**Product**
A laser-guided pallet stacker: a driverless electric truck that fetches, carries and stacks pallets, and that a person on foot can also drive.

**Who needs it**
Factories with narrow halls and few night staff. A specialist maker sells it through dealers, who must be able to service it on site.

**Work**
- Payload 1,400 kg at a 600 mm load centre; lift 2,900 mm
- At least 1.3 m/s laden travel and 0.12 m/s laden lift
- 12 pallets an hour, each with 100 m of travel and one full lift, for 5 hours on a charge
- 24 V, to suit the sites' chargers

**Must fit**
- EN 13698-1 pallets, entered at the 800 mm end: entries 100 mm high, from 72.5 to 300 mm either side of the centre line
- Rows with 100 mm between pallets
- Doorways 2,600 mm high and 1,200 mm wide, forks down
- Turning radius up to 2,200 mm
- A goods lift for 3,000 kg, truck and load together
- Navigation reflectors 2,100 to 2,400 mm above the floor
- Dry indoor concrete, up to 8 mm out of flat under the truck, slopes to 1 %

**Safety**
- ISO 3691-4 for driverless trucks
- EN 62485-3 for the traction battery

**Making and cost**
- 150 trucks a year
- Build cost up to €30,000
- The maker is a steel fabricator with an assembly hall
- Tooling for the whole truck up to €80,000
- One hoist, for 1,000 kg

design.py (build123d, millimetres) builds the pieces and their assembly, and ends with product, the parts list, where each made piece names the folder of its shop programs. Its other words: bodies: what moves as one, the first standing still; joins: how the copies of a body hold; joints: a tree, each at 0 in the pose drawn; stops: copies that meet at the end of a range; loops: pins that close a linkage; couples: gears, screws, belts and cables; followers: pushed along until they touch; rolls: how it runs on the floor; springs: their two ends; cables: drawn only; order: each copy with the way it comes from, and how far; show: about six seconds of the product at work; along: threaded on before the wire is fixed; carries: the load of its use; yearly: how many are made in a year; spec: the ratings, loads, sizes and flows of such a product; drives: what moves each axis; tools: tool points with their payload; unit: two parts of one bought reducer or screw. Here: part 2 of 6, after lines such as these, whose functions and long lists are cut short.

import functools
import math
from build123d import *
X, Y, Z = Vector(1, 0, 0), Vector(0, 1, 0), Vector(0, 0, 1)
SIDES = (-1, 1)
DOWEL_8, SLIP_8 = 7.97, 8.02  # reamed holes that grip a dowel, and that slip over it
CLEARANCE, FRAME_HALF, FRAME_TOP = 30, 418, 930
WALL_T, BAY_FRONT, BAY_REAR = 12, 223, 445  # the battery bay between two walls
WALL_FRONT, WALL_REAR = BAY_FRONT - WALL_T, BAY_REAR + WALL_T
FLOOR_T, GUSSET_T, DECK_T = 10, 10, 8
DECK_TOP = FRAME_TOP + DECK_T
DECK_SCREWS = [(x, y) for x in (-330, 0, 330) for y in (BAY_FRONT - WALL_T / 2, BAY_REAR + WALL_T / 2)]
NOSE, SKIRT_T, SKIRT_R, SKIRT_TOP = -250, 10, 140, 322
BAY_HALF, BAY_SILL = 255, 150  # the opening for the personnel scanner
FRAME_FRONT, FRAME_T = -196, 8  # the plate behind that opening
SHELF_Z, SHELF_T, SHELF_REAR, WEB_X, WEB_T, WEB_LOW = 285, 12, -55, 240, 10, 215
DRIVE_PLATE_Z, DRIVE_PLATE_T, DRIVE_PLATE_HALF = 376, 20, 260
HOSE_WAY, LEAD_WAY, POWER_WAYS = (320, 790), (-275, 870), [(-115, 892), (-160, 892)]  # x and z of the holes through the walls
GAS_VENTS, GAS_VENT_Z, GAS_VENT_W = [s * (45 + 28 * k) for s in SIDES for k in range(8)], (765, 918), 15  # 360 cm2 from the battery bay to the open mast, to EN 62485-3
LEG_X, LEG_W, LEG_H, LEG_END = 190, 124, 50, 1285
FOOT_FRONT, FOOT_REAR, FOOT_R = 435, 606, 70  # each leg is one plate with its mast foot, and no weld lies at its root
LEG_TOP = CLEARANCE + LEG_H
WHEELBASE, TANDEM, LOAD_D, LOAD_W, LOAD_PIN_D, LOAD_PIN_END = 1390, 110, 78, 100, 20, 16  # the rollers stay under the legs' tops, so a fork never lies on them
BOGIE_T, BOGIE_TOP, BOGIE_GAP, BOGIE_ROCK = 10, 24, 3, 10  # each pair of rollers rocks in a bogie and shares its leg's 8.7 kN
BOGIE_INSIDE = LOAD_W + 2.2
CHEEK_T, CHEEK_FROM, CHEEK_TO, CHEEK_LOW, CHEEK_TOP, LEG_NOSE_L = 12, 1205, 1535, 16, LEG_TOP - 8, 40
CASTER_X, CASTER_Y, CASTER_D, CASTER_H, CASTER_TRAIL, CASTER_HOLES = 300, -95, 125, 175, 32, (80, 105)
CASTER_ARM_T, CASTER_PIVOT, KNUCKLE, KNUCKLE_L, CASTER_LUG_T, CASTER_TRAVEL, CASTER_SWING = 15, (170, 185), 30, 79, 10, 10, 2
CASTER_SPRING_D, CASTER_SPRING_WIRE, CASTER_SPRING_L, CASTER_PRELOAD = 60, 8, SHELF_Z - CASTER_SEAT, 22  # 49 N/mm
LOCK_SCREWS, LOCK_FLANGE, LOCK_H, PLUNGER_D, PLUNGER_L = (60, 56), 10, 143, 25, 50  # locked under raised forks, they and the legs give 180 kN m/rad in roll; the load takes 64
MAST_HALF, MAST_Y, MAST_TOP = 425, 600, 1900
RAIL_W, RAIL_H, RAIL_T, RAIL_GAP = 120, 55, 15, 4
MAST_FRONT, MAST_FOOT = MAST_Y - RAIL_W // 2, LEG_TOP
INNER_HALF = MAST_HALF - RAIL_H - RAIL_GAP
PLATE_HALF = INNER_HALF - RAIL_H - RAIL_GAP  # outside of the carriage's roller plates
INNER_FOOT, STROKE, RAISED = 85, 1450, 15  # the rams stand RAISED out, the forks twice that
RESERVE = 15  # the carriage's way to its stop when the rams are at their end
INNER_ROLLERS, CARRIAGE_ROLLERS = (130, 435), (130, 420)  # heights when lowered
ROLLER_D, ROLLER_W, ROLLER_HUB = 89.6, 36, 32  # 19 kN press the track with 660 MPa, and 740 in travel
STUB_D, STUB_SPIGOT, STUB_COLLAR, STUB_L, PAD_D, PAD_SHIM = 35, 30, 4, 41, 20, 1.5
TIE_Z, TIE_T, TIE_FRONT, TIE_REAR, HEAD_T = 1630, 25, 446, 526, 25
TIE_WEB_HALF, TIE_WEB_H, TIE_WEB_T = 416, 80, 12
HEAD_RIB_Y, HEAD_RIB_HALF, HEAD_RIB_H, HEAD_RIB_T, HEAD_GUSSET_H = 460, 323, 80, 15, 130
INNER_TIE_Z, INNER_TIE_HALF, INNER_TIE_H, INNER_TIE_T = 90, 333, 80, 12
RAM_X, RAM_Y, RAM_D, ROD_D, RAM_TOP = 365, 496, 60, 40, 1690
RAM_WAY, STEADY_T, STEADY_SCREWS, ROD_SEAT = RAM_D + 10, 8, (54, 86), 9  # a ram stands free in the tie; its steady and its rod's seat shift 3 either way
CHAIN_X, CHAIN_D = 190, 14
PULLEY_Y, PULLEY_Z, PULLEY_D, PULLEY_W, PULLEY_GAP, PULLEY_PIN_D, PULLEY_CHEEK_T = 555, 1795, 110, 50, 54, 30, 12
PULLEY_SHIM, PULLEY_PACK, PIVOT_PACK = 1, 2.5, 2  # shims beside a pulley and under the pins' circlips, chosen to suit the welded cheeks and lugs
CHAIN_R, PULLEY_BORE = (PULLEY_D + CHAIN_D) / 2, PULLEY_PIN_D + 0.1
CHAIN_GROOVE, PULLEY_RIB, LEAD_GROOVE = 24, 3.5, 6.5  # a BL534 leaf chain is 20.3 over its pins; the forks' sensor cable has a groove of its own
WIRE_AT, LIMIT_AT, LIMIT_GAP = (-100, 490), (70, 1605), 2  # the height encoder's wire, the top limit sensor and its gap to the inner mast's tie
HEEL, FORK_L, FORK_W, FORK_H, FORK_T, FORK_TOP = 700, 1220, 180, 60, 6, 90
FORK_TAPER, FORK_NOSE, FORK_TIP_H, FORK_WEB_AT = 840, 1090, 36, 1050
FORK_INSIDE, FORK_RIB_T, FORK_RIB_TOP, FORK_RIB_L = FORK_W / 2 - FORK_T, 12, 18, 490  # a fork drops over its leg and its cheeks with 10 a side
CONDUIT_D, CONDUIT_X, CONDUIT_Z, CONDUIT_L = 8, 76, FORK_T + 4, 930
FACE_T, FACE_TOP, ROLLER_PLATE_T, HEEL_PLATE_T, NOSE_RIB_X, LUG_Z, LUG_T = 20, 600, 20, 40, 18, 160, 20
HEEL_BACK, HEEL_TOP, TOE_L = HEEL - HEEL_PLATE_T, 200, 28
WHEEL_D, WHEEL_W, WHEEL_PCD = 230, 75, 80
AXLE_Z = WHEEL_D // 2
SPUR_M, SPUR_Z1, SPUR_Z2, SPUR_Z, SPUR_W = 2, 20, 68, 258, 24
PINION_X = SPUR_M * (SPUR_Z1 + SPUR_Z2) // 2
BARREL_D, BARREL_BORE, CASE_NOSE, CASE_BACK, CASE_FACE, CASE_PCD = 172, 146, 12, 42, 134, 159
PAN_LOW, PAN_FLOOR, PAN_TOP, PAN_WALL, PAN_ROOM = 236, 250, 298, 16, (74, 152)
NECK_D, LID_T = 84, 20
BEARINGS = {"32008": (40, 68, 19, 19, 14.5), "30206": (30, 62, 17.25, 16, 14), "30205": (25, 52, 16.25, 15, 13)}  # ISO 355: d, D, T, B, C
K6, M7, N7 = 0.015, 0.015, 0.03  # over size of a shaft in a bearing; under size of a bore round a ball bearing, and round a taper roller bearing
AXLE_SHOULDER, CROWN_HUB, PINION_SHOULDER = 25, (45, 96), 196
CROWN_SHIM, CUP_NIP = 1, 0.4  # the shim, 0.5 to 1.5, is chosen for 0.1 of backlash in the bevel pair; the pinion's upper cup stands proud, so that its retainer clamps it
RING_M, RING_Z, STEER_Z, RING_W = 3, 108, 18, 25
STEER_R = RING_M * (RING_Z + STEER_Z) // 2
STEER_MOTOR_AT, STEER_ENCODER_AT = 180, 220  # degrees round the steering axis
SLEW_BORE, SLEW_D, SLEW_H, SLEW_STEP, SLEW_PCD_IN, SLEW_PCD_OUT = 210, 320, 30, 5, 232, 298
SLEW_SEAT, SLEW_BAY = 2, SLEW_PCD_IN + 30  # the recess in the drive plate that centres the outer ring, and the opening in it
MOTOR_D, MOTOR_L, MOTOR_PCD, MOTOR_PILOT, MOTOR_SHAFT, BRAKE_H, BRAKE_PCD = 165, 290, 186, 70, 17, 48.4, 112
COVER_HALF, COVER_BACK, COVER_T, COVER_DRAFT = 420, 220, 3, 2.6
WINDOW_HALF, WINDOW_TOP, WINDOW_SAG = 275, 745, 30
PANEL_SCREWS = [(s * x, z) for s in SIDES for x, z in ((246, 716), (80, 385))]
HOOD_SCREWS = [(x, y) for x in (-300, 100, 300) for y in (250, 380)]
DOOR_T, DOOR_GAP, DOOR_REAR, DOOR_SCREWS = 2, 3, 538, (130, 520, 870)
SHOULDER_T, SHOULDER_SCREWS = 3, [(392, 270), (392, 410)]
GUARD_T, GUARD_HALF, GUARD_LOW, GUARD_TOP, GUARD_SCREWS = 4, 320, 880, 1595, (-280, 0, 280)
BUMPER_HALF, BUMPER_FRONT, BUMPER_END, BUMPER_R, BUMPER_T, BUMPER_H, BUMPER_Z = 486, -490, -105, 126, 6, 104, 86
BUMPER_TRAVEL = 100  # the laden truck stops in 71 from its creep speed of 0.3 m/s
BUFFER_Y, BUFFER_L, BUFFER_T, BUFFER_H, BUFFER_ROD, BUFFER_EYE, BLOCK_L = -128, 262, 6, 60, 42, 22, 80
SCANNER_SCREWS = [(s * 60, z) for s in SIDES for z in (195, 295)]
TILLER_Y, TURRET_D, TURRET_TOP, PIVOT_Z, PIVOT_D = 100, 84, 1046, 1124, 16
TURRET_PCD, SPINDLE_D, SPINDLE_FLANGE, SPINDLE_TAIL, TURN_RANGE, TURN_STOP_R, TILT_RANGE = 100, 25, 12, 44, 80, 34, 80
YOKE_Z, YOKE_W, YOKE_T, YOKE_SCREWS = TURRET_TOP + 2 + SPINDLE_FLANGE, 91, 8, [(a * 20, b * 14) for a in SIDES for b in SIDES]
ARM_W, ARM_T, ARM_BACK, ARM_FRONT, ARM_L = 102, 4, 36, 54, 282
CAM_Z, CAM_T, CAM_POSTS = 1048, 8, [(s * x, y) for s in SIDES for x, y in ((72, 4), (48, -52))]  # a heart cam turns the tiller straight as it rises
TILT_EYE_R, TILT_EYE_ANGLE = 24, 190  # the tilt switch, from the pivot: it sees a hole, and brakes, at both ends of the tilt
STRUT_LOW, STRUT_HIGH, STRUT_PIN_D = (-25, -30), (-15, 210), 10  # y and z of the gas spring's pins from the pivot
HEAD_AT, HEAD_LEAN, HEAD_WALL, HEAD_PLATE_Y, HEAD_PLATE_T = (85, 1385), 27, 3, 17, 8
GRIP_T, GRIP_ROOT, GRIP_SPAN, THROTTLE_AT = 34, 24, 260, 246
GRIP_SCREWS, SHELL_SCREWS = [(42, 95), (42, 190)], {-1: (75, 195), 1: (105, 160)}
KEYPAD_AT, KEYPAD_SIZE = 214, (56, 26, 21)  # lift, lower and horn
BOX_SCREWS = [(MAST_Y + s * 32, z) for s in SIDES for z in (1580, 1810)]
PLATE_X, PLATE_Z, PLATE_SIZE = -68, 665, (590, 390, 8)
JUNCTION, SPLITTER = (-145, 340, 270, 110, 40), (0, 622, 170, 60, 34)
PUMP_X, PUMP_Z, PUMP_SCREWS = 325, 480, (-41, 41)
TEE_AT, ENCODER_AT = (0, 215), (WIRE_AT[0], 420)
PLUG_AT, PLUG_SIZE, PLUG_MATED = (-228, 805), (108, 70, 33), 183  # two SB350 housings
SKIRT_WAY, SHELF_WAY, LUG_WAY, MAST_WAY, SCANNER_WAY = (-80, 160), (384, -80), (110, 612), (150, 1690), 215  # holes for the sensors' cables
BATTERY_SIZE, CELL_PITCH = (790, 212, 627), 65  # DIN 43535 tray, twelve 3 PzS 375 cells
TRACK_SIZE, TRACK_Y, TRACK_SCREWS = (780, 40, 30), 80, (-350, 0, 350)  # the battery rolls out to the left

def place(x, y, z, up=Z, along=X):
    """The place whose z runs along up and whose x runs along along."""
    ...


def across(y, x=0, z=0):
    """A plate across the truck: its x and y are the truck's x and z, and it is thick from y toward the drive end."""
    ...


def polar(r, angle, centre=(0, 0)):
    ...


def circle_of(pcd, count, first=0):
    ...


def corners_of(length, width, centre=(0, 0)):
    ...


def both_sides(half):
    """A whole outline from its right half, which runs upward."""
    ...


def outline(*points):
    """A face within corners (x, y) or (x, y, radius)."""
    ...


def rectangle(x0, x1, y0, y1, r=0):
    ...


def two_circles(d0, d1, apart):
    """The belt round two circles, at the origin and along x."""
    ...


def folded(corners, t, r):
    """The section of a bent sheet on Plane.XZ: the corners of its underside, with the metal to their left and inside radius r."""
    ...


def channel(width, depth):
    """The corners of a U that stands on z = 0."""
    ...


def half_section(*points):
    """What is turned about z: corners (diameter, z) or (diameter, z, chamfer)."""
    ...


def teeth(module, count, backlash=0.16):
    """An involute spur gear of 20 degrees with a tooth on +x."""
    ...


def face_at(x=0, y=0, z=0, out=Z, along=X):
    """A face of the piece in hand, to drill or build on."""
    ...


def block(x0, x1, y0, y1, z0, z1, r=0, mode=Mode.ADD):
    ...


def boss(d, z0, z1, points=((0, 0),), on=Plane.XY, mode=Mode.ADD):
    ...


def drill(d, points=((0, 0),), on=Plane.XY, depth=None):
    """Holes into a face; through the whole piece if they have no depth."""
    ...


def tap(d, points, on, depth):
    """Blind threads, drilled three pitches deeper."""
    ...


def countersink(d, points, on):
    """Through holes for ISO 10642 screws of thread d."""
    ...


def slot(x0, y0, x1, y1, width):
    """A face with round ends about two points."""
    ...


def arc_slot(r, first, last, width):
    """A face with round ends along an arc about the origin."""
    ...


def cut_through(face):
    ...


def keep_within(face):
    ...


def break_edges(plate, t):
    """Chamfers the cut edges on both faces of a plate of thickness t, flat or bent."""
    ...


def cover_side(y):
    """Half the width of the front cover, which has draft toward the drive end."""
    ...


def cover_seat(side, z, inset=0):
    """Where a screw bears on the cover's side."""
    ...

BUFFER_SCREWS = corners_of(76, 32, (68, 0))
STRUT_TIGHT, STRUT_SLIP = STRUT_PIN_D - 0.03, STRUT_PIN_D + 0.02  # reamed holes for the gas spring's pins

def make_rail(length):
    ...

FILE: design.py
def make_outer_rail():
    with BuildPart() as rail:
        add(make_rail(MAST_TOP - MAST_FOOT))
        drill(8, [(y - MAST_Y, z - MAST_FOOT) for y, z in BOX_SCREWS], Plane.XZ)
    return rail.part


# Chassis: a weldment of plates

PLATE_SCREWS = corners_of(PLATE_SIZE[0] - 30, PLATE_SIZE[1] - 30, (PLATE_X, PLATE_Z))
PLUG_SCREWS, TEE_SCREWS, ENCODER_SCREWS = [(PLUG_AT[0] + x, PLUG_AT[1]) for x in (34, 63)], [(TEE_AT[0] + s * 20, TEE_AT[1]) for s in SIDES], corners_of(40, 132, ENCODER_AT)


def wall(plate, low, dressed, slots=()):
    """What both walls of the battery bay share: the outline, the way of a sensor's cable, and threads in the edges for the right door and the deck."""
    block(-FRAME_HALF, FRAME_HALF, low, FRAME_TOP, 0, WALL_T)
    for sizes in slots:
        cut_through(slot(*sizes))
    if dressed:
        break_edges(plate, WALL_T)
    drill(12, [LEAD_WAY])
    tap(6, [(z, 0) for z in DOOR_SCREWS], face_at(FRAME_HALF, 0, WALL_T / 2, X, Y), 14)
    tap(6, [(x, 0) for x, _ in DECK_SCREWS[::2]], face_at(0, FRAME_TOP, WALL_T / 2, Y), 15)


def make_front_wall(dressed=True):
    """Shuts the battery's gas off from motors and contactors: a union, a grommet or a screw fills each of its holes."""
    with BuildPart() as plate:
        wall(plate, CLEARANCE, dressed)
        drill(8, PLATE_SCREWS)
        drill(6, PLUG_SCREWS)
        drill(20, POWER_WAYS)
        drill(18.5, [HOSE_WAY])
        countersink(10, [(PUMP_X + x, -PUMP_Z) for x in PUMP_SCREWS], face_at(out=-Z))
    return plate.part


def make_latch_strike():
    """On the front wall; the latch's tongue turns in behind it."""
    with BuildPart() as bar:
        block(-10, 0, 0, 20, -17, 17)
    return bar.part


def make_rear_wall(dressed=True):
    """Stands on the legs."""
    hose_way = HOSE_WAY[0] - 22, HOSE_WAY[1], HOSE_WAY[0] + 22, HOSE_WAY[1], 50
    vents = [(x, GAS_VENT_Z[0] + GAS_VENT_W / 2, x, GAS_VENT_Z[1] - GAS_VENT_W / 2, GAS_VENT_W) for x in GAS_VENTS]
    with BuildPart() as plate:
        wall(plate, LEG_TOP, dressed, [hose_way, *vents])
        drill(6, [*TEE_SCREWS, *ENCODER_SCREWS, *[(x, GUARD_LOW + 20) for x in GUARD_SCREWS]])
    return plate.part


BATTERY_Y, BAY_FLOOR = (BAY_FRONT + BAY_REAR) / 2, LEG_TOP + FLOOR_T
BATTERY_Z, TRACKS = BAY_FLOOR + TRACK_SIZE[2], [(0, BATTERY_Y + s * TRACK_Y) for s in SIDES]
CHOCK_X, CHOCK_PITCH, CHOCK_H = BATTERY_SIZE[0] / 2 + 10.5, 120, 50


def make_battery_floor(dressed=True):
    with BuildPart() as plate:
        block(-FRAME_HALF, FRAME_HALF, BAY_FRONT, BAY_REAR, 0, FLOOR_T)
        for x0, x1 in ((-375, -260), (-120, 120), (260, 375)):  # air comes in here
            cut_through(rectangle(x0, x1, BATTERY_Y - 45, BATTERY_Y + 45, 20))
        if dressed:
            break_edges(plate, FLOOR_T)
        drill(8, corners_of(2 * CHOCK_X, CHOCK_PITCH, (0, BATTERY_Y)))
        drill(6, [(x, y) for x in TRACK_SCREWS for _, y in TRACKS])
    return plate.part


def make_battery_chock():
    with BuildPart() as bar:
        block(-10, 10, -80, 80, 0, CHOCK_H)
        drill(9, [(0, s * CHOCK_PITCH / 2) for s in SIDES])
    return bar.part


def make_mast_gusset():
    with BuildPart() as plate:
        block(WALL_REAR, MAST_FRONT, MAST_FOOT, FRAME_TOP, 0, GUSSET_T)
    return plate.part


def make_leg(side, dressed):
    """Its foot carries a rail's 6 kN m across, and leaves room for the door and for the carriage's heel plate and toes. The cut edges at its root are dressed smooth."""
    inner, outer, ear = LEG_X - LEG_W / 2, LEG_X + LEG_W / 2, MAST_Y + RAIL_W / 2 + 10
    foot = [(outer, FOOT_FRONT, 40), (FRAME_HALF, FOOT_FRONT), (FRAME_HALF, MAST_FRONT), (MAST_HALF, MAST_FRONT, 2), (MAST_HALF, ear, 5), (INNER_HALF - 8, ear, 5), (INNER_HALF - 20, FOOT_REAR, 25),
            (outer, FOOT_REAR, FOOT_R)]
    with BuildPart() as plate:
        extrude(outline(*[(side * x, *rest) for x, *rest in [(inner, BAY_FRONT), (outer, BAY_FRONT), *foot, (outer, LEG_END), (inner, LEG_END)]]), LEG_H)
        if dressed:
            break_edges(plate, LEG_H)
        countersink(12, [(side * RAM_X, -RAM_Y)], face_at(out=-Z))
    return plate.part


def make_left_leg(dressed=True):
    return make_leg(-1, dressed)


def make_right_leg(dressed=True):
    return make_leg(1, dressed)


FRAME_BACK = FRAME_FRONT + FRAME_T
LINER_BEND = (channel(2 * WINDOW_HALF, SKIRT_TOP - BAY_SILL + 15), 4, 4)


def make_caster_shelf():
    """The upper seat of a caster's spring; the arm's post runs in its slot, under the lock."""
    inside, r = FRAME_HALF - SKIRT_T, SKIRT_R - SKIRT_T
    with BuildPart() as plate:
        extrude(outline((WEB_X + WEB_T, NOSE + SKIRT_T), (inside, NOSE + SKIRT_T, r), (inside, SHELF_REAR), (WEB_X + WEB_T, SHELF_REAR)), SHELF_T)
        keep_within(rectangle(0, FRAME_HALF, FRAME_BACK, BAY_FRONT))
        cut_through(slot(CASTER_X, CASTER_Y - 5, CASTER_X, CASTER_Y + 5, 22))
        drill(20, [SHELF_WAY])
        drill(8, corners_of(*LOCK_SCREWS, (CASTER_X, CASTER_Y)))
    return plate.part


def make_caster_arm():
    """The caster is bolted under its origin."""
    root = CASTER_PIVOT[0] - KNUCKLE / 2 - CASTER_Y
    with BuildPart() as arm:
        extrude(outline(*both_sides([(56, -68, 10), (56, 68, 30), (KNUCKLE_L / 2 - 6, root)])), CASTER_ARM_T)
        drill(10, corners_of(*CASTER_HOLES))
        countersink(8, [(0, 0)], face_at(out=-Z))
    return arm.part


def make_caster_knuckle():
    with BuildPart() as knuckle:
        block(-KNUCKLE / 2, KNUCKLE / 2, -KNUCKLE / 2, KNUCKLE / 2, 0, KNUCKLE_L)
        drill(PIVOT_D + 2)
    return knuckle.part


def make_caster_lug():
    """Its origin is the pivot."""
    with BuildPart() as lug:
        extrude(outline((-22, -22, 20), (WALL_FRONT - CASTER_PIVOT[0], -40), (WALL_FRONT - CASTER_PIVOT[0], 22), (-22, 22, 20)), CASTER_LUG_T)
        drill(PIVOT_D)
    return lug.part


CASTER_POST_L = CASTER_SPRING_L + SHELF_T + CASTER_TRAVEL


def make_caster_post():
    """Guides the spring. Its shoulder meets the shelf on a bump, and its washer when the truck is jacked up."""
    shoulder = CASTER_SPRING_L - CASTER_TRAVEL
    with BuildPart() as post:
        revolve(half_section((0, 0), (36, 0, 1), (36, shoulder, 0.5), (20, shoulder), (20, CASTER_POST_L, 0.5), (0, CASTER_POST_L)))
        tap(8, [(0, 0)], face_at(out=-Z), 18)
        tap(10, [(0, 0)], face_at(z=CASTER_POST_L), 18)
    return post.part


def make_caster_spring():
    with BuildPart() as spring:
        boss(CASTER_SPRING_D, 0, CASTER_SPRING_L)
        drill(CASTER_SPRING_D - 2 * CASTER_SPRING_WIRE)
    return spring.part


def make_bay_liner(dressed=True):
    """The floor and sides of the scanner's bay: it keeps hands from the steering gears."""
    with BuildPart() as liner:
        extrude(folded(*LINER_BEND), FRAME_FRONT - NOSE - SKIRT_T, dir=Y)
        if dressed:
            break_edges(liner, LINER_BEND[1])
    return liner.part


def make_drive_web():
    with BuildPart() as plate:
        block(FRAME_BACK, WALL_FRONT, WEB_LOW, DRIVE_PLATE_Z, 0, WEB_T)
        cut_through(slot(-10, 295, 70, 295, 70))  # to see and grease the steering gears
    return plate.part


SLEW_SCREWS, RING_SCREWS = circle_of(SLEW_PCD_OUT, 8, 22.5), circle_of(SLEW_PCD_IN, 8, 22.5)
STEER_FLANGE, ENCODER_FLANGE, STEER_NOSE = 70, 56, 50
STEER_SCREWS = corners_of(STEER_FLANGE, STEER_FLANGE, polar(STEER_R, STEER_MOTOR_AT))
SENSOR_SCREWS = corners_of(ENCODER_FLANGE, ENCODER_FLANGE, polar(STEER_R, STEER_ENCODER_AT))
CLAMP_HOLES = corners_of(440, 330)  # they hold the drive plate on the mill
STEER_SEATS = [polar(STEER_R, a) for a in (STEER_MOTOR_AT, STEER_ENCODER_AT)]


def make_drive_plate():
    """Its seat, pilots and threads are cut in one set-up of the welded chassis."""
    with BuildPart() as plate:
        block(-DRIVE_PLATE_HALF, DRIVE_PLATE_HALF, FRAME_BACK, WALL_FRONT, 0, DRIVE_PLATE_T)
        drill(SLEW_BAY)
        boss(SLEW_D + 0.04, 0, SLEW_SEAT, mode=Mode.SUBTRACT)
        drill(11, SLEW_SCREWS + CLAMP_HOLES)
        drill(STEER_NOSE, STEER_SEATS)
        drill(8, STEER_SCREWS)
        drill(6, SENSOR_SCREWS)
    return plate.part


def make_front_frame(dressed=True):
    """Closes the scanner's bay; its two horns carry the front panel."""
    with BuildPart() as plate:
        extrude(outline(*both_sides([(300, BAY_SILL - 20, 10), (300, 410, 10), (266, 444, 10), (266, 736, 10), (226, 736, 10), (226, 410, 30)])), FRAME_T)
        if dressed:
            break_edges(plate, FRAME_T)
        drill(6, PANEL_SCREWS + SCANNER_SCREWS)
        drill(30, [(0, SCANNER_WAY)])
    return plate.part


def make_leg_nose():
    with BuildPart() as bar:
        block(-LEG_NOSE_L / 2, LEG_NOSE_L / 2, -LEG_H / 2, LEG_H / 2, 0, LEG_W)
    return bar.part


def make_roller_cheek(dressed=True):
    with BuildPart() as cheek:
        extrude(outline((CHEEK_FROM, CLEARANCE + 6), (CHEEK_FROM + 40, CHEEK_LOW), (CHEEK_TO - 60, CHEEK_LOW), (CHEEK_TO, CLEARANCE + 6, 6),
                        (CHEEK_TO, CHEEK_TOP, 6), (CHEEK_FROM, CHEEK_TOP)), CHEEK_T)
        if dressed:
            break_edges(cheek, CHEEK_T)
        drill(LOAD_PIN_D, [(WHEELBASE, LOAD_D / 2)])
        drill(5, [(WHEELBASE, CHEEK_T / 2)], face_at(0, CHEEK_LOW, 0, -Y))  # the spring pin is driven out from above
    return cheek.part


BOGIE_PIN_L, BOGIE_STOP_Z = LEG_W + 2 * CHEEK_T, LOAD_D // 2 + BOGIE_TOP + BOGIE_GAP


def make_bogie_pin():
    with BuildPart() as pin:
        revolve(half_section((0, 0), (LOAD_PIN_D - 0.03, 0, 1), (LOAD_PIN_D - 0.03, BOGIE_PIN_L, 1), (0, BOGIE_PIN_L)))
        drill(5, [(0, CHEEK_T / 2)], Plane.YZ)
    return pin.part


def make_bogie_plate():
    with BuildPart() as plate:
        block(-TANDEM / 2 - 21, TANDEM / 2 + 21, -21, BOGIE_TOP, 0, BOGIE_T, 20)
        drill(LOAD_PIN_D + 3)
        drill(LOAD_PIN_END, [(s * TANDEM / 2, 0) for s in SIDES])
    return plate.part


def make_bogie_stop():
    """Ties the cheeks over the bogie, and ends its rocking."""
    with BuildPart() as bar:
        block(-LEG_W / 2, LEG_W / 2, -15, 15, 0, 8)
    return bar.part


def make_load_roller_pin():
    """Its ends are pressed into the bogie's plates, up to the shoulders."""
    end, seat, top = LOAD_PIN_END + 0.03, LOAD_PIN_D - 0.03, BOGIE_INSIDE + 2 * BOGIE_T
    with BuildPart() as pin:
        revolve(half_section((0, 0), (end, 0, 0.8), (end, BOGIE_T), (seat, BOGIE_T, 0.5), (seat, top - BOGIE_T, 0.5), (end, top - BOGIE_T), (end, top, 0.8), (0, top)))
    return pin.part


BRACKET_X = cover_side(WALL_FRONT) - COVER_T / math.cos(math.radians(COVER_DRAFT))
BRACKET_BEND = ([(BRACKET_X - 46, 0), (BRACKET_X, 0), polar(175, 90 + COVER_DRAFT, (BRACKET_X, 0))], 6, 6)


def make_cover_bracket():
    with BuildPart() as bracket:
        extrude(Pos(0, -20) * folded(*BRACKET_BEND), 40, dir=Y)
        drill(6, on=Plane(across(WALL_FRONT).inverse() * cover_seat(1, 0).location), depth=12)
    return bracket.part


TURRET_SCREWS, ANGLE_SCREWS = circle_of(TURRET_PCD, 4, 45), [(s * 36, 0) for s in SIDES]


def make_deck():
    """Shuts the battery's gas off from the switches under the top cover."""
    with BuildPart() as deck:
        extrude(outline(*both_sides([(80, TILLER_Y - 70, 30), (130, WALL_FRONT, 20), (FRAME_HALF, WALL_FRONT), (FRAME_HALF, WALL_REAR)])), DECK_T)
        drill(6.6, DECK_SCREWS)
        drill(8, [(x, TILLER_Y + y) for x, y in TURRET_SCREWS + CAM_POSTS])
        drill(4, [(x, TILLER_Y + y) for x, y in ANGLE_SCREWS])
        drill(44, [(0, TILLER_Y)])
        drill(6, HOOD_SCREWS + [(s * x, y) for s in SIDES for x, y in SHOULDER_SCREWS])
        drill(4, feet_of(JUNCTION))
    return deck.part


# Mast

INNER_TIE_Y = MAST_FRONT - INNER_TIE_T
ANCHORS = [(s * CHAIN_X, PULLEY_Y - CHAIN_R) for s in SIDES]


def make_mast_tie(dressed=True):
    """Joins the outer rails behind the control box, and holds the rams' steadies and the chains' fixed ends."""
    with BuildPart() as tie:
        extrude(outline(*both_sides([(MAST_HALF - 4, TIE_FRONT, 4), (MAST_HALF - 4, MAST_FRONT), (RAM_X, MAST_FRONT), (RAM_X, TIE_REAR)])), TIE_T)
        for side in SIDES:
            cut_through(slot(side * RAM_X, RAM_Y, side * RAM_X, MAST_Y, RAM_WAY))
        if dressed:
            break_edges(tie, TIE_T)
        drill(8, [(side * (RAM_X - x), RAM_Y) for side in SIDES for x in STEADY_SCREWS])
        drill(17, ANCHORS)
        drill(12, [WIRE_AT])
    return tie.part


def make_ram_steady():
    """Under the mast tie. Its screws are tightened last, with the mast lowered, where the ram has come to stand."""
    with BuildPart() as steady:
        boss(RAM_D + 20, 0, STEADY_T)
        extrude(slot(0, 0, STEADY_SCREWS[-1], 0, 36), STEADY_T, dir=Z)
        fillet(steady.edges().filter_by(Axis.Z).filter_by_position(Axis.X, RAM_D / 2, RAM_D / 2 + 8), 12)
        drill(RAM_D + 1)
        drill(14, [(x, 0) for x in STEADY_SCREWS])
    return steady.part


def make_tie_web():
    """Stands on the mast tie and carries the chains' pull, 7.5 kN each, out to the rails."""
    with BuildPart() as web:
        block(-TIE_WEB_HALF, TIE_WEB_HALF, 0, TIE_WEB_H, 0, TIE_WEB_T)
        drill(30, [(MAST_WAY[0], MAST_WAY[1] - TIE_Z - TIE_T)])
    return web.part


def make_tie_gusset():
    with BuildPart() as gusset:
        block(TIE_FRONT + TIE_WEB_T, MAST_FRONT, 0, TIE_WEB_H, 0, TIE_WEB_T)
    return gusset.part


def make_limit_lug():
    with BuildPart() as lug:
        extrude(outline((-20, -20, 8), (20, -20, 8), (20, TIE_Z - LIMIT_AT[1]), (-20, TIE_Z - LIMIT_AT[1])), 10)
        drill(12)
    return lug.part


def make_inner_rail():
    with BuildPart() as rail:
        add(make_rail(MAST_TOP - INNER_FOOT))
        drill(STUB_SPIGOT, [(0, z - INNER_FOOT) for z in INNER_ROLLERS], Plane.XZ)
    return rail.part


def make_inner_tie(dressed=True):
    """It stays clear of the rams' steadies."""
    with BuildPart() as tie:
        block(-INNER_TIE_HALF, INNER_TIE_HALF, 0, INNER_TIE_H, 0, INNER_TIE_T)
        if dressed:
            break_edges(tie, INNER_TIE_T)
    return tie.part


def make_mast_head(dressed=True):
    with BuildPart() as head:
        extrude(outline(*both_sides([(RAM_X + 36, TIE_FRONT + 4, 25), (RAM_X + 36, MAST_FRONT - 4, 6), (INNER_HALF - 2, MAST_FRONT - 4), (INNER_HALF - 2, MAST_FRONT), (275, MAST_FRONT, 8),
                                     (275, MAST_Y + 4, 15)])), HEAD_T)
        if dressed:
            break_edges(head, HEAD_T)
        drill(20, [(s * RAM_X, RAM_Y) for s in SIDES])
    return head.part


def make_head_rib(dressed=True):
    """Under the mast head, from gusset to gusset: it carries the pulleys' 15 kN each out to the rams."""
    with BuildPart() as rib:
        block(-HEAD_RIB_HALF, HEAD_RIB_HALF, -HEAD_RIB_H, 0, 0, HEAD_RIB_T)
        if dressed:
            break_edges(rib, HEAD_RIB_T)
    return rib.part


def make_head_gusset():
    """Ties the mast head and its rib to an inner rail."""
    with BuildPart() as gusset:
        extrude(outline((HEAD_RIB_Y, 0), (HEAD_RIB_Y, -HEAD_RIB_H - 6), (MAST_FRONT - 15, -HEAD_GUSSET_H), (MAST_FRONT, -HEAD_GUSSET_H), (MAST_FRONT, 0)), HEAD_RIB_T)
    return gusset.part


KEEPER_AT = (0, 21)  # the screw that keeps a pulley's pin from turning


def make_pulley_cheek():
    top = MAST_TOP - HEAD_T - PULLEY_Z
    with BuildPart() as cheek:
        extrude(outline((-38, -38, 36), (38, -38, 36), (38, top), (-80, top)), PULLEY_CHEEK_T)
        drill(PULLEY_BORE)
        drill(5, [KEEPER_AT])
    return cheek.part


PULLEY_BEARING = (30, 62, 23.8)


def make_pulley():
    """The chain runs in the middle, and a rib parts it from the cable's groove on either side."""
    half, seat, race, rim = PULLEY_W / 2, PULLEY_BEARING[1] - M7, PULLEY_BEARING[2] / 2, PULLEY_D + 22
    lead = CHAIN_GROOVE / 2 + PULLEY_RIB
    grooves = [(-lead - LEAD_GROOVE, -lead), (-CHAIN_GROOVE / 2, CHAIN_GROOVE / 2), (lead, lead + LEAD_GROOVE)]
    tread = [corner for z0, z1 in grooves for corner in ((rim, z0, 0.8), (PULLEY_D, z0), (PULLEY_D, z1), (rim, z1, 0.8))]
    with BuildPart() as pulley:
        revolve(half_section((seat - 8, -half, 0.5), (rim, -half, 1), *tread, (rim, half, 1),
                             (seat, half, 1), (seat, race + 2.15), (seat + 3, race + 2.15), (seat + 3, race), (seat, race), (seat, -race), (seat - 8, -race)))  # groove to DIN 472
    return pulley.part


# DIN 471: groove, thickness, lug, width, plier hole and gap
CIRCLIPS = {10: (9.6, 1, 3.3, 1.8, 1.5, 2.4), 16: (15.2, 1, 3.7, 2.2, 1.7, 3.3), 17: (16.2, 1, 3.8, 2.3, 1.7, 3.3), 25: (23.9, 1.2, 4.4, 3, 2, 4.2), 30: (28.6, 1.5, 5, 3.5, 2, 4.2),
            35: (33, 1.5, 5.6, 3.9, 2.5, 5)}


def clip_groove(d, z, play=0.0):
    """Corners of a circlip's groove that starts at z."""
    groove, t = CIRCLIPS[d][:2]
    return [(d - play, z), (groove, z), (groove, z + t + 0.1), (d - play, z + t + 0.1)]


def make_headed_pin(d, grip, head, play=0.03):
    with BuildPart() as pin:
        revolve(half_section((0, -5), (head, -5, 1), (head, 0), (d - play, 0), *clip_groove(d, grip + 0.2, play), (d - play, grip + 6, 1), (0, grip + 6)))
    return pin.part


PULLEY_GRIP = PULLEY_GAP + 2 * PULLEY_CHEEK_T


def make_pulley_pin():
    with BuildPart() as pin:
        add(make_headed_pin(PULLEY_PIN_D, PULLEY_GRIP + PULLEY_PACK, 54))
        drill(5.5, [KEEPER_AT])
    return pin.part


def make_sleeve(bore, outside, length):
    with BuildPart() as sleeve:
        revolve(half_section((bore, 0), (outside, 0), (outside, length, 0.3), (bore, length, 0.3)))
    return sleeve.part


def make_pulley_spacer():
    return make_sleeve(PULLEY_BORE, 38, (PULLEY_GAP - PULLEY_BEARING[2]) / 2 - PULLEY_SHIM - 0.1)


def make_roller_stub():
    seat = STUB_COLLAR + ROLLER_HUB
    with BuildPart() as stub:
        revolve(half_section((0, -12), (STUB_SPIGOT - 0.1, -12, 1), (STUB_SPIGOT - 0.1, 0), (46, 0), (46, STUB_COLLAR, 0.5), (STUB_D - 0.02, STUB_COLLAR), *clip_groove(STUB_D, seat, 0.02),
                             (STUB_D - 0.02, STUB_L, 0.8),
                             (PAD_D, STUB_L, 0.5), (PAD_D, STUB_L - 8), (0, STUB_L - 8)))
    return stub.part


def make_thrust_pad():
    """Bears on the web of the rail and takes the side load. The shim under it, 0.5 to 2.5, is chosen to leave 0.25 of play in the welded mast."""
    length = RAIL_H + RAIL_GAP - RAIL_T - STUB_L + 8 - PAD_SHIM - 0.25
    with BuildPart() as pad:
        revolve(half_section((0, 0), (PAD_D + 0.08, 0, 0.8), (PAD_D + 0.08, length, 1), (0, length)))
    return pad.part


def make_guard():
    with BuildPart() as pane:
        block(-GUARD_HALF, GUARD_HALF, GUARD_LOW, GUARD_TOP, 0, GUARD_T, 15)
        drill(8, [(x, z) for x in GUARD_SCREWS for z in (GUARD_LOW + 20, GUARD_TOP - 20)])
        for side in SIDES:  # clear of the battery's vents
            cut_through(Pos(side * 143, 0) * rectangle(-112, 112, GUARD_LOW - 20, GAS_VENT_Z[1] + 2, 12))
    return pane.part


# Carriage, drawn lowered

FACE_Y, FORK_LANE = HEEL - FACE_T, LEG_X - CONDUIT_X
STOP_SCREWS, STOP_T = [(MAST_Y - 20, z) for z in (230, 340)], 12


def make_carriage_face(dressed=True):
    with BuildPart() as plate:
        extrude(outline(*both_sides([(PLATE_HALF, HEEL_TOP), (PLATE_HALF, FACE_TOP, 50)])), FACE_T)
        cut_through(rectangle(-230, 230, HEEL_TOP + 60, FACE_TOP - 80, 40))
        if dressed:
            break_edges(plate, FACE_T)
    return plate.part


def make_roller_plate():
    """Its toe reaches down behind the mast's foot, and backs the heel plate where the fork's flange pushes."""
    high, sole = CARRIAGE_ROLLERS[1], MAST_FOOT + 4
    toe = [(HEEL_BACK - TOE_L, sole, 10), (HEEL_BACK - 12, CLEARANCE + 6), (HEEL_BACK, CLEARANCE + 6)]
    with BuildPart() as plate:
        extrude(outline((MAST_Y - 42, sole, 20), *toe, (HEEL_BACK, HEEL_TOP), (FACE_Y, HEEL_TOP), (FACE_Y, high + 100), (MAST_Y - 42, high + 36, 25)), ROLLER_PLATE_T)
        drill(STUB_SPIGOT, [(MAST_Y, z) for z in CARRIAGE_ROLLERS])
        drill(10, STOP_SCREWS)
    return plate.part


def make_heel_plate(dressed=True):
    """Bridges the legs, and takes each fork's 4.1 kN m round the corner and out to the roller plates."""
    x0, x1, top = LEG_X - LEG_W / 2 - 7, LEG_X + LEG_W / 2 + 7, FORK_TOP - FORK_T
    with BuildPart() as plate:
        extrude(outline(*both_sides([(x0, CLEARANCE), (x0, top, 6), (x1, top, 6), (x1, CLEARANCE), (PLATE_HALF, CLEARANCE, 10), (PLATE_HALF, HEEL_TOP)])), HEEL_PLATE_T)
        if dressed:
            break_edges(plate, HEEL_PLATE_T)
        drill(18, [(0, 105)])
        drill(6, [(s * FORK_LANE, FORK_TOP - CONDUIT_Z) for s in SIDES])
    return plate.part


def make_carriage_stop():
    """Rests on the inner mast's tie when lowered, and would meet its head before a chain's anchor could reach a pulley."""
    with BuildPart() as stop:
        block(INNER_TIE_Y + 1, MAST_Y, INNER_TIE_Z + INNER_TIE_H, MAST_TOP - HEAD_T - STROKE - RESERVE, 0, STOP_T)
        drill(11, STOP_SCREWS)
    return stop.part


def make_chain_lug():
    half = PLATE_HALF - ROLLER_PLATE_T
    with BuildPart() as lug:
        extrude(outline(*both_sides([(CHAIN_X + 25, MAST_Y - 15), (CHAIN_X + 45, MAST_Y + 2), (half, MAST_Y + 2), (half, HEEL_BACK)])), LUG_T)
        drill(17, [(s * CHAIN_X, PULLEY_Y + CHAIN_R) for s in SIDES])
        drill(24, [(s * LUG_WAY[0], LUG_WAY[1]) for s in SIDES])
        tap(4, feet_of(SPLITTER), face_at(z=LUG_T), 8)
    return lug.part


def make_fork_rib():
    """Doubles a fork's flange from the heel, and runs out before the roller cheeks."""
    with BuildPart() as rib:
        extrude(outline((0, FORK_RIB_TOP), (FORK_RIB_L - 80, FORK_RIB_TOP), (FORK_RIB_L, FORK_H - 12), (FORK_RIB_L, FORK_H), (0, FORK_H)), FORK_RIB_T)
    return rib.part


def make_fork_conduit():
    """Cut from tube 8 x 1."""
    with BuildPart() as tube:
        boss(CONDUIT_D, 0, CONDUIT_L)
        drill(CONDUIT_D - 2)
    return tube.part


def make_nose_rib():
    """Two of them stiffen a fork's tip and shield its photocell."""
    with BuildPart() as rib:
        extrude(outline((FORK_WEB_AT + 10, FORK_T), (FORK_L - 20, FORK_T), (FORK_L - 20, FORK_T + 8, 4), (FORK_WEB_AT + 10, FORK_TIP_H)), FORK_RIB_T)
    return rib.part

def make_fork_web():
    """Closes the fork near its tip and holds the photocell."""
    with BuildPart() as web:
        extrude(outline(*both_sides([(FORK_INSIDE - 10, FORK_T), (FORK_INSIDE, FORK_T + 10), (FORK_INSIDE, FORK_TIP_H + 2)])), 10)
        drill(18, [(0, 23)])
    return web.part


# Drive unit

AXLE = place(0, 0, AXLE_Z, X, Y)  # z along the wheel's axle
LID_SCREWS_CASE = [polar((PAN_ROOM[1] + PAN_WALL) / 2, s * a, (PINION_X, 0)) for a in (22, 66, 110) for s in SIDES] + [polar((PAN_ROOM[0] + PAN_WALL) / 2, s * 140) for s in SIDES]
CASE_DOWELS = [polar((PAN_ROOM[1] + PAN_WALL) / 2, a, (PINION_X, 0)) for a in (44, -88)]  # they hold the spur gears' centres
RING_DOWELS = circle_of(SLEW_PCD_IN, 2, 90)  # a round dowel and a diamond pin centre the ring gear and the slewing bearing on the lid
RING_DOWEL_L, RING_DOWEL_IN, DIAMOND_D, DIAMOND_LAND = 60, 16, 7.92, 1.2  # the diamond takes up 0.27 either way in the holes' distance
CASE_SCREWS, MOTOR_SCREWS, RETAINER_SCREWS = circle_of(CASE_PCD, 6), circle_of(MOTOR_PCD, 4, 45), circle_of(70, 4, 45)
DRAIN_R, FILLER_X, FILLER_Z = 55, PINION_X + PAN_ROOM[1] / 2 + PAN_WALL - 2, 274  # filled to that plug, the spur gears dip in the oil; the lid lies on liquid gasket
FILLER = face_at(FILLER_X, 0, FILLER_Z, X, Y)
BREATHER_AT, BREATHER_D, BREATHER_PITCH, BREATHER_THREAD = -44, 10, 1, 10  # on a flat in the lid's edge, between two screws
AIR_WAY_D, AIR_WAY_L, AIR_HOLE_D, AIR_HOLE_AT = BREATHER_D - BREATHER_PITCH, 40, 5, 35  # the case breathes through the lid from over the spur wheel, and splashed oil runs back
BREATHER = face_at(*polar(PAN_ROOM[1] / 2 + PAN_WALL - 1, BREATHER_AT, (PINION_X, 0)), LID_T / 2, X.rotate(Axis.Z, BREATHER_AT), Z)
BARREL_ROOM, BARREL_BACK, SEAL = 142, 52, (50, 72, 8)
PINION_SEAT, PINION_BORE, WHEEL_SEAT = PINION_SHOULDER + BEARINGS["30205"][2] - BEARINGS["30205"][4], BEARINGS["30205"][1] - N7, BEARINGS["32008"][1] - N7


def case_body(stock=0):
    """The outside of the gear case, parted at y = 0; with stock, its machined faces are left proud."""
    with BuildPart() as body:
        extrude(Pos(0, 0, PAN_LOW) * two_circles(*[d + 2 * PAN_WALL for d in PAN_ROOM], PINION_X), PAN_TOP + stock - PAN_LOW, dir=Z)
        keep_within(Plane.YZ * outline(*both_sides([(0, PAN_LOW), (100, PAN_LOW + 4), (100, PAN_TOP + 20)])[:-1]))
        boss(NECK_D, AXLE_Z, PAN_LOW + 8, [(PINION_X, 0)])
        revolve(AXLE * half_section((0, CASE_NOSE - stock), (96, CASE_NOSE - stock), (98, CASE_BACK - 3), (BARREL_D - 10, CASE_BACK), (BARREL_D, CASE_BACK + 5),
                                    (BARREL_D, CASE_FACE + stock), (0, CASE_FACE + stock)), Axis((0, 0, AXLE_Z), X))
    return body.part


def case_room(past=0.0):
    """What the core leaves hollow; past lengthens it into its prints."""
    with BuildPart() as room:
        extrude(Pos(0, 0, PAN_FLOOR + 2) * two_circles(*PAN_ROOM, PINION_X), PAN_TOP - PAN_FLOOR - 2 + past, dir=Z)
        boss(40, AXLE_Z, PAN_FLOOR + 4, [(PINION_X, 0)])
        boss(BARREL_ROOM, BARREL_BACK, CASE_FACE + past, on=Plane(AXLE))
        boss(54, CASE_NOSE - past, BARREL_BACK + 1, on=Plane(AXLE))
    return room.part


def make_gear_case():
    with BuildPart() as case:
        add(case_body())
        add(case_room(1), mode=Mode.SUBTRACT)
        revolve(AXLE * half_section((0, CASE_NOSE), (SEAL[1] + 2, CASE_NOSE), (SEAL[1], CASE_NOSE + 1), (SEAL[1], CASE_NOSE + SEAL[2] + 1), (60, CASE_NOSE + SEAL[2] + 1),
                                    (60, AXLE_SHOULDER), (WHEEL_SEAT, AXLE_SHOULDER),
                                    (WHEEL_SEAT, CASE_FACE - 14), (BARREL_BORE, CASE_FACE - 14), (BARREL_BORE, CASE_FACE - 1), (BARREL_BORE + 2, CASE_FACE), (0, CASE_FACE)),
                Axis((0, 0, AXLE_Z), X), mode=Mode.SUBTRACT)
        for d, low in ((46, AXLE_Z + 40), (PINION_BORE, PINION_SEAT), (90, PAN_FLOOR - CUP_NIP)):
            boss(d, low, PAN_TOP, [(PINION_X, 0)], mode=Mode.SUBTRACT)
        boss(24, 0, 10, on=FILLER, mode=Mode.SUBTRACT)
        drill(14, on=FILLER, depth=20)  # M14 x 1.5
        tap(8, LID_SCREWS_CASE, face_at(z=PAN_TOP), 18)
        drill(DOWEL_8, CASE_DOWELS, face_at(z=PAN_TOP), 10)
        tap(5, RETAINER_SCREWS, face_at(PINION_X, 0, PAN_FLOOR - CUP_NIP), 10)
        tap(6, CASE_SCREWS, Plane(AXLE).offset(CASE_FACE), 17)
    return case.part


def make_case_lid():
    with BuildPart() as lid:
        extrude(two_circles(*[d + 2 * PAN_WALL for d in PAN_ROOM], PINION_X), LID_T)
        boss(SLEW_PCD_IN + 26, 0, LID_T)
        drill(MOTOR_PILOT)
        drill(9, LID_SCREWS_CASE)
        drill(14, LID_SCREWS_CASE, face_at(z=LID_T), 9)
        drill(8, MOTOR_SCREWS + RING_SCREWS)
        drill(SLIP_8, CASE_DOWELS)
        drill(DOWEL_8, RING_DOWELS)
        split(bisect_by=BREATHER, keep=Keep.BOTTOM)
        drill(BREATHER_D, on=BREATHER, depth=BREATHER_THREAD)  # M10 x 1
        drill(AIR_WAY_D, on=BREATHER, depth=AIR_WAY_L)
        drill(AIR_HOLE_D, on=Plane(BREATHER.offset(-AIR_HOLE_AT).origin), depth=LID_T / 2)
    return lid.part


OUTER_BEARING_X, BEARING_SHIM = CROWN_HUB[1] + BEARINGS["30206"][2], 1  # the shim is chosen after the crown wheel's, to set the bearings' play


def make_side_cover():
    seat, spigot = BEARINGS["30206"][1] - N7, BARREL_BORE - 0.08
    with BuildPart() as cover:
        revolve(half_section((0, CASE_FACE - 6), (52, CASE_FACE - 6), (52, OUTER_BEARING_X + BEARING_SHIM), (seat, OUTER_BEARING_X + BEARING_SHIM), (seat, CROWN_HUB[1] + 2, 0.6),
                             (78, CROWN_HUB[1] + 2, 1),
                             (78, CASE_FACE - 12), (spigot, CASE_FACE - 12, 1),
                             (spigot, CASE_FACE - 8), (141.2, CASE_FACE - 8), (141.2, CASE_FACE - 4), (spigot, CASE_FACE - 4), (spigot, CASE_FACE), (BARREL_D, CASE_FACE),
                             (BARREL_D, CASE_FACE + 10, 1), (0, CASE_FACE + 10)))
        drill(6.6, CASE_SCREWS)
        drill(14, [(0, -DRAIN_R)])  # M14 x 1.5 drain plug
    return cover.part


def keyway(d, width, depth, z0, z1):
    """A shaft's keyway to DIN 6885, on +x."""
    extrude(Plane.YZ.offset(d / 2 - depth) * slot(0, z0 + width / 2, 0, z1 - width / 2, width), 10, dir=X, mode=Mode.SUBTRACT)


def hub_keyway(d, width, depth):
    block(0, d / 2 + depth, -width / 2, width / 2, -500, 500, mode=Mode.SUBTRACT)


AXLE_SHORT = 1  # the shaft's shoulder and end stand back, so the end bolt clamps the crown wheel with any shim
AXLE_END, AXLE_KEY = CROWN_HUB[1] + BEARINGS["30206"][3] - AXLE_SHORT, (50, 90)


def wheel_shaft_section(stock=0):
    """With stock, the seal's land and the bearings' seats are left over size for grinding."""
    land, inner, outer = SEAL[0] + stock, 40 + K6 + stock, 30 + K6 + stock
    return half_section((0, -20), (44.95, -20, 1), (44.95, -8), (104, -8, 1), (104, 8, 1), (land, 8), (land, AXLE_SHOULDER, 1), (inner, AXLE_SHOULDER), (inner, CROWN_HUB[0] - 1),
                        (39.98, CROWN_HUB[0]), (39.98, CROWN_HUB[1] - AXLE_SHORT, 1), (outer, CROWN_HUB[1] - AXLE_SHORT), (outer, AXLE_END, 1), (0, AXLE_END))


def make_wheel_shaft():
    with BuildPart() as shaft:
        revolve(wheel_shaft_section())
        keyway(40, 12, 5, *AXLE_KEY)
        drill(12, circle_of(WHEEL_PCD, 5))
        tap(10, [(0, 0)], face_at(z=AXLE_END), 24)
    return shaft.part


def make_end_washer():
    return make_sleeve(11, 37, 5)


def make_bearing_spacer():
    return make_sleeve(45, BEARINGS["30205"][1] - 0.2, PAN_FLOOR - PINION_SEAT - 2 * BEARINGS["30205"][4])


SPUR_HUB = PAN_FLOOR + BEARINGS["30205"][2] - BEARINGS["30205"][4]
CONE_SPACER_Z, PINION_SHIM = PINION_SHOULDER + BEARINGS["30205"][3], 0.5  # the shim under the lower cone is chosen to set the bevel pinion's mesh
CONE_SPACER = (25.2, 32, SPUR_HUB - BEARINGS["30205"][3] - CONE_SPACER_Z)


def make_cone_spacer():
    """Takes the end bolt's force from cone to cone. Its end is ground to leave the pair 0.02 of preload."""
    return make_sleeve(*CONE_SPACER)


def make_bearing_retainer():
    with BuildPart() as ring:
        boss(86, 0, 4)
        drill(47)
        drill(5.5, RETAINER_SCREWS)
    return ring.part


# Module, teeth, width, bore, keyway (DIN 6885, D10) and hub
MOTOR_PINION, SPUR_WHEEL = (SPUR_M, SPUR_Z1, SPUR_W + 2, MOTOR_SHAFT, (5.05, 2.3)), (SPUR_M, SPUR_Z2, SPUR_W, 25, (8.05, 3.3), (36, SPUR_Z - SPUR_HUB))
STEERING_PINION = (RING_M, STEER_Z, RING_W + 3, 22, (6.05, 2.8))


def make_gear(module, count, width, bore, key, hub=None):
    with BuildPart() as gear:
        extrude(teeth(module, count), width, dir=Z)
        if hub:
            boss(hub[0], -hub[1], 0)
        drill(bore)
        hub_keyway(bore, *key)
    return gear.part


def make_motor_pinion():
    return make_gear(*MOTOR_PINION)


def make_spur_wheel():
    return make_gear(*SPUR_WHEEL)


def make_steering_pinion():
    return make_gear(*STEERING_PINION)


def make_ring_gear():
    with BuildPart() as gear:
        extrude(teeth(RING_M, RING_Z), RING_W, dir=Z)
        drill(SLEW_BORE)
        drill(9, RING_SCREWS)
        drill(SLIP_8, RING_DOWELS)
    return gear.part


# Tiller

TURRET_H = TURRET_TOP - DECK_TOP


def turn_slot():
    return arc_slot(TURN_STOP_R, 90.5 - TURN_RANGE, 89.5 + TURN_RANGE, 8.6)


def make_turret():
    seat = 52 - M7  # for two 6205 bearings
    with BuildPart() as turret:
        revolve(half_section((seat, 0, 0.5), (TURRET_PCD + 24, 0, 0.5), (TURRET_PCD + 24, 10, 1), (TURRET_D, 10), (TURRET_D, TURRET_H, 1), (seat, TURRET_H, 0.5), (seat, TURRET_H - 15),
                             (46, TURRET_H - 15), (46, 15), (seat, 15)))
        drill(9, TURRET_SCREWS)
        extrude(Pos(0, 0, TURRET_H) * turn_slot(), 8, dir=-Z, mode=Mode.SUBTRACT)
    return turret.part


def make_spindle():
    """Hollow for the tiller's cable; z = 0 is the deck."""
    top, d = YOKE_Z - DECK_TOP, SPINDLE_D - 0.01
    with BuildPart() as spindle:
        revolve(half_section((14, -SPINDLE_TAIL, 0.5), (d, -SPINDLE_TAIL, 1), *clip_groove(SPINDLE_D, -1.3, 0.01), (d, TURRET_H), (31, TURRET_H), (31, TURRET_H + 2),
                             (TURRET_D, TURRET_H + 2, 0.5), (TURRET_D, top, 1), (14, top, 1)))
        boss(6, top - SPINDLE_FLANGE, top, YOKE_SCREWS, mode=Mode.SUBTRACT)
        boss(DOWEL_8, top - SPINDLE_FLANGE, top, [(0, TURN_STOP_R)], mode=Mode.SUBTRACT)
    return spindle.part


def make_spindle_spacer():
    return make_sleeve(SPINDLE_D + 0.2, 31, TURRET_H - 30)


PIVOT_H, TILT_EYE = PIVOT_Z - YOKE_Z, polar(TILT_EYE_R, 90 + TILT_EYE_ANGLE)
YOKE_BEND = (channel(YOKE_W, PIVOT_H + 24), YOKE_T, 10)


def make_yoke():
    with BuildPart() as yoke:
        extrude(Pos(0, -40) * folded(*YOKE_BEND), 64, dir=Y)
        keep_within(Plane.YZ * outline((-40, -1), (24, -1), (24, PIVOT_H + 24, 24), (-16, PIVOT_H + 24, 24), (-40, PIVOT_H - 18, 20)))
        drill(PIVOT_D + 2, [(0, PIVOT_H)], Plane.YZ)
        drill(STRUT_TIGHT, [(STRUT_LOW[0], PIVOT_H + STRUT_LOW[1])], Plane.YZ)
        drill(8, [(-TILT_EYE[0], PIVOT_H + TILT_EYE[1])], face_at(-YOKE_W / 2, out=-X, along=-Y), YOKE_T + 1)  # M8 x 1
        drill(6.6, YOKE_SCREWS)
        drill(14)
    return yoke.part


def make_pivot_pin():
    return make_headed_pin(PIVOT_D, ARM_W + PIVOT_PACK, 24)


STRUT_GRIP = ARM_W + 2  # with a shim ring on each side


def make_strut_pin():
    """The gas spring bends it to 180 MPa. The lower one runs through the arm's slots, and is the stop of its tilt."""
    return make_headed_pin(STRUT_PIN_D, STRUT_GRIP, 16, play=0)


def make_strut_spacer(length):
    """Cut from tube 14 x 1.5."""
    with BuildPart() as spacer:
        boss(14, 0, length)
        drill(11)
    return spacer.part


def make_short_strut_spacer():
    return make_strut_spacer(YOKE_W / 2 - YOKE_T - 4.5)


def make_long_strut_spacer():
    return make_strut_spacer(ARM_W / 2 - ARM_T - 4.5)


SWITCH_SCREWS, KEYPAD_SCREWS = [(s * 20, THROTTLE_AT) for s in SIDES], [(s * 15, 0) for s in SIDES]


def make_head_plate():
    with BuildPart() as plate:
        extrude(outline(*both_sides([(ARM_W / 2 - ARM_T, -32), (ARM_W / 2 - ARM_T, 45), (56, 60, 10), (56, 205, 10), (34, 235, 10), (34, 262, 6)])), HEAD_PLATE_T)
        drill(6, [(s * x, z) for s in SIDES for x, z in GRIP_SCREWS])
        drill(5, [(0, z) for zs in SHELL_SCREWS.values() for z in zs])
        drill(5.5, SWITCH_SCREWS)
        drill(4.5, [(x, KEYPAD_AT) for x, _ in KEYPAD_SCREWS])
        drill(9, [(0, KEYPAD_AT)])
    return plate.part


# Bumper's sprung slides

BUFFER_BEND = (channel(BUFFER_L, BUFFER_ROD + 15), BUFFER_T, 8)
BLOCK_OUT, BLOCK_HALF, BUMPER_ROD_D, BUSH_L = BUFFER_ROD + 14, 34, 16, 20
SWIVEL_D, SWIVEL_L, SWIVEL_THREAD, BUMPER_LUG_T = 10, 10, 13, 8  # the carrier turns on upright pins over the rods, so it can spread or skew and doesn't cock the blocks
SPRING_PRELOAD = 50  # 1.05 N/mm: with the slides' friction the bumper trips at about 150 N, and pushes with 320 N where the truck stops
SPRING_D, SPRING_WIRE, SPRING_L = 24, 2.2, BUFFER_L - 2 * BUFFER_T - BLOCK_L
STOP_PIN_L = 100
STOP_PIN_IN = STOP_PIN_L - SPRING_L + BUMPER_TRAVEL  # the pin ends the bumper's travel before the spring is solid


def make_bumper_bracket():
    """Its x runs along the truck and z out from the skirt."""
    with BuildPart() as bracket:
        extrude(Pos(0, -BUFFER_H / 2) * folded(*BUFFER_BEND), BUFFER_H, dir=Y)
        drill(9, BUFFER_SCREWS)
        drill(BUMPER_ROD_D + 0.2, [(0, BUFFER_ROD)], Plane.YZ)
        drill(12, [(0, BUFFER_EYE)], face_at(-BUFFER_L / 2, out=-X, along=-Y), BUFFER_T + 2)
    return bracket.part


def make_bumper_block():
    with BuildPart() as slide:
        block(-BLOCK_L / 2, BLOCK_L / 2, -BLOCK_HALF, BLOCK_HALF, 14.5, BLOCK_OUT)
        drill(BUMPER_ROD_D + 2, [(0, BUFFER_ROD)], Plane.YZ)
        drill(DOWEL_8, [(0, BUFFER_EYE)], face_at(BLOCK_L / 2, out=X, along=Y), STOP_PIN_IN)
        for side in SIDES:
            tap(8, [(0, 0)], face_at(0, side * BLOCK_HALF, BUFFER_ROD, side * Y), SWIVEL_THREAD + 2)
    return slide.part


def make_bumper_lug():
    """Its origin is the pin, and its y runs out to the carrier."""
    out = BUMPER_HALF - BUMPER_T - FRAME_HALF - BUFFER_ROD
    with BuildPart() as lug:
        extrude(outline(*both_sides([(14, -14, 12), (24, out)])), BUMPER_LUG_T)
        drill(SWIVEL_D + 0.2)
    return lug.part


def make_bumper_rod():
    """A person who steps on the bumper bends it to 240 MPa."""
    d, groove = BUMPER_ROD_D, CIRCLIPS[BUMPER_ROD_D][1] + 0.1
    with BuildPart() as rod:
        revolve(half_section((0, -6), (d, -6, 1), *clip_groove(d, -0.2 - groove), *clip_groove(d, BUFFER_L + 0.2), (d, BUFFER_L + 6, 1), (0, BUFFER_L + 6)))
    return rod.part


def make_bumper_spring():
    with BuildPart() as spring:
        boss(SPRING_D, 0, SPRING_L)
        drill(SPRING_D - 2 * SPRING_WIRE)
    return spring.part


# Electrics

def feet_of(module):
    x, y, length, width, _ = module
    return corners_of(length - 14, width - 14, (x, y))
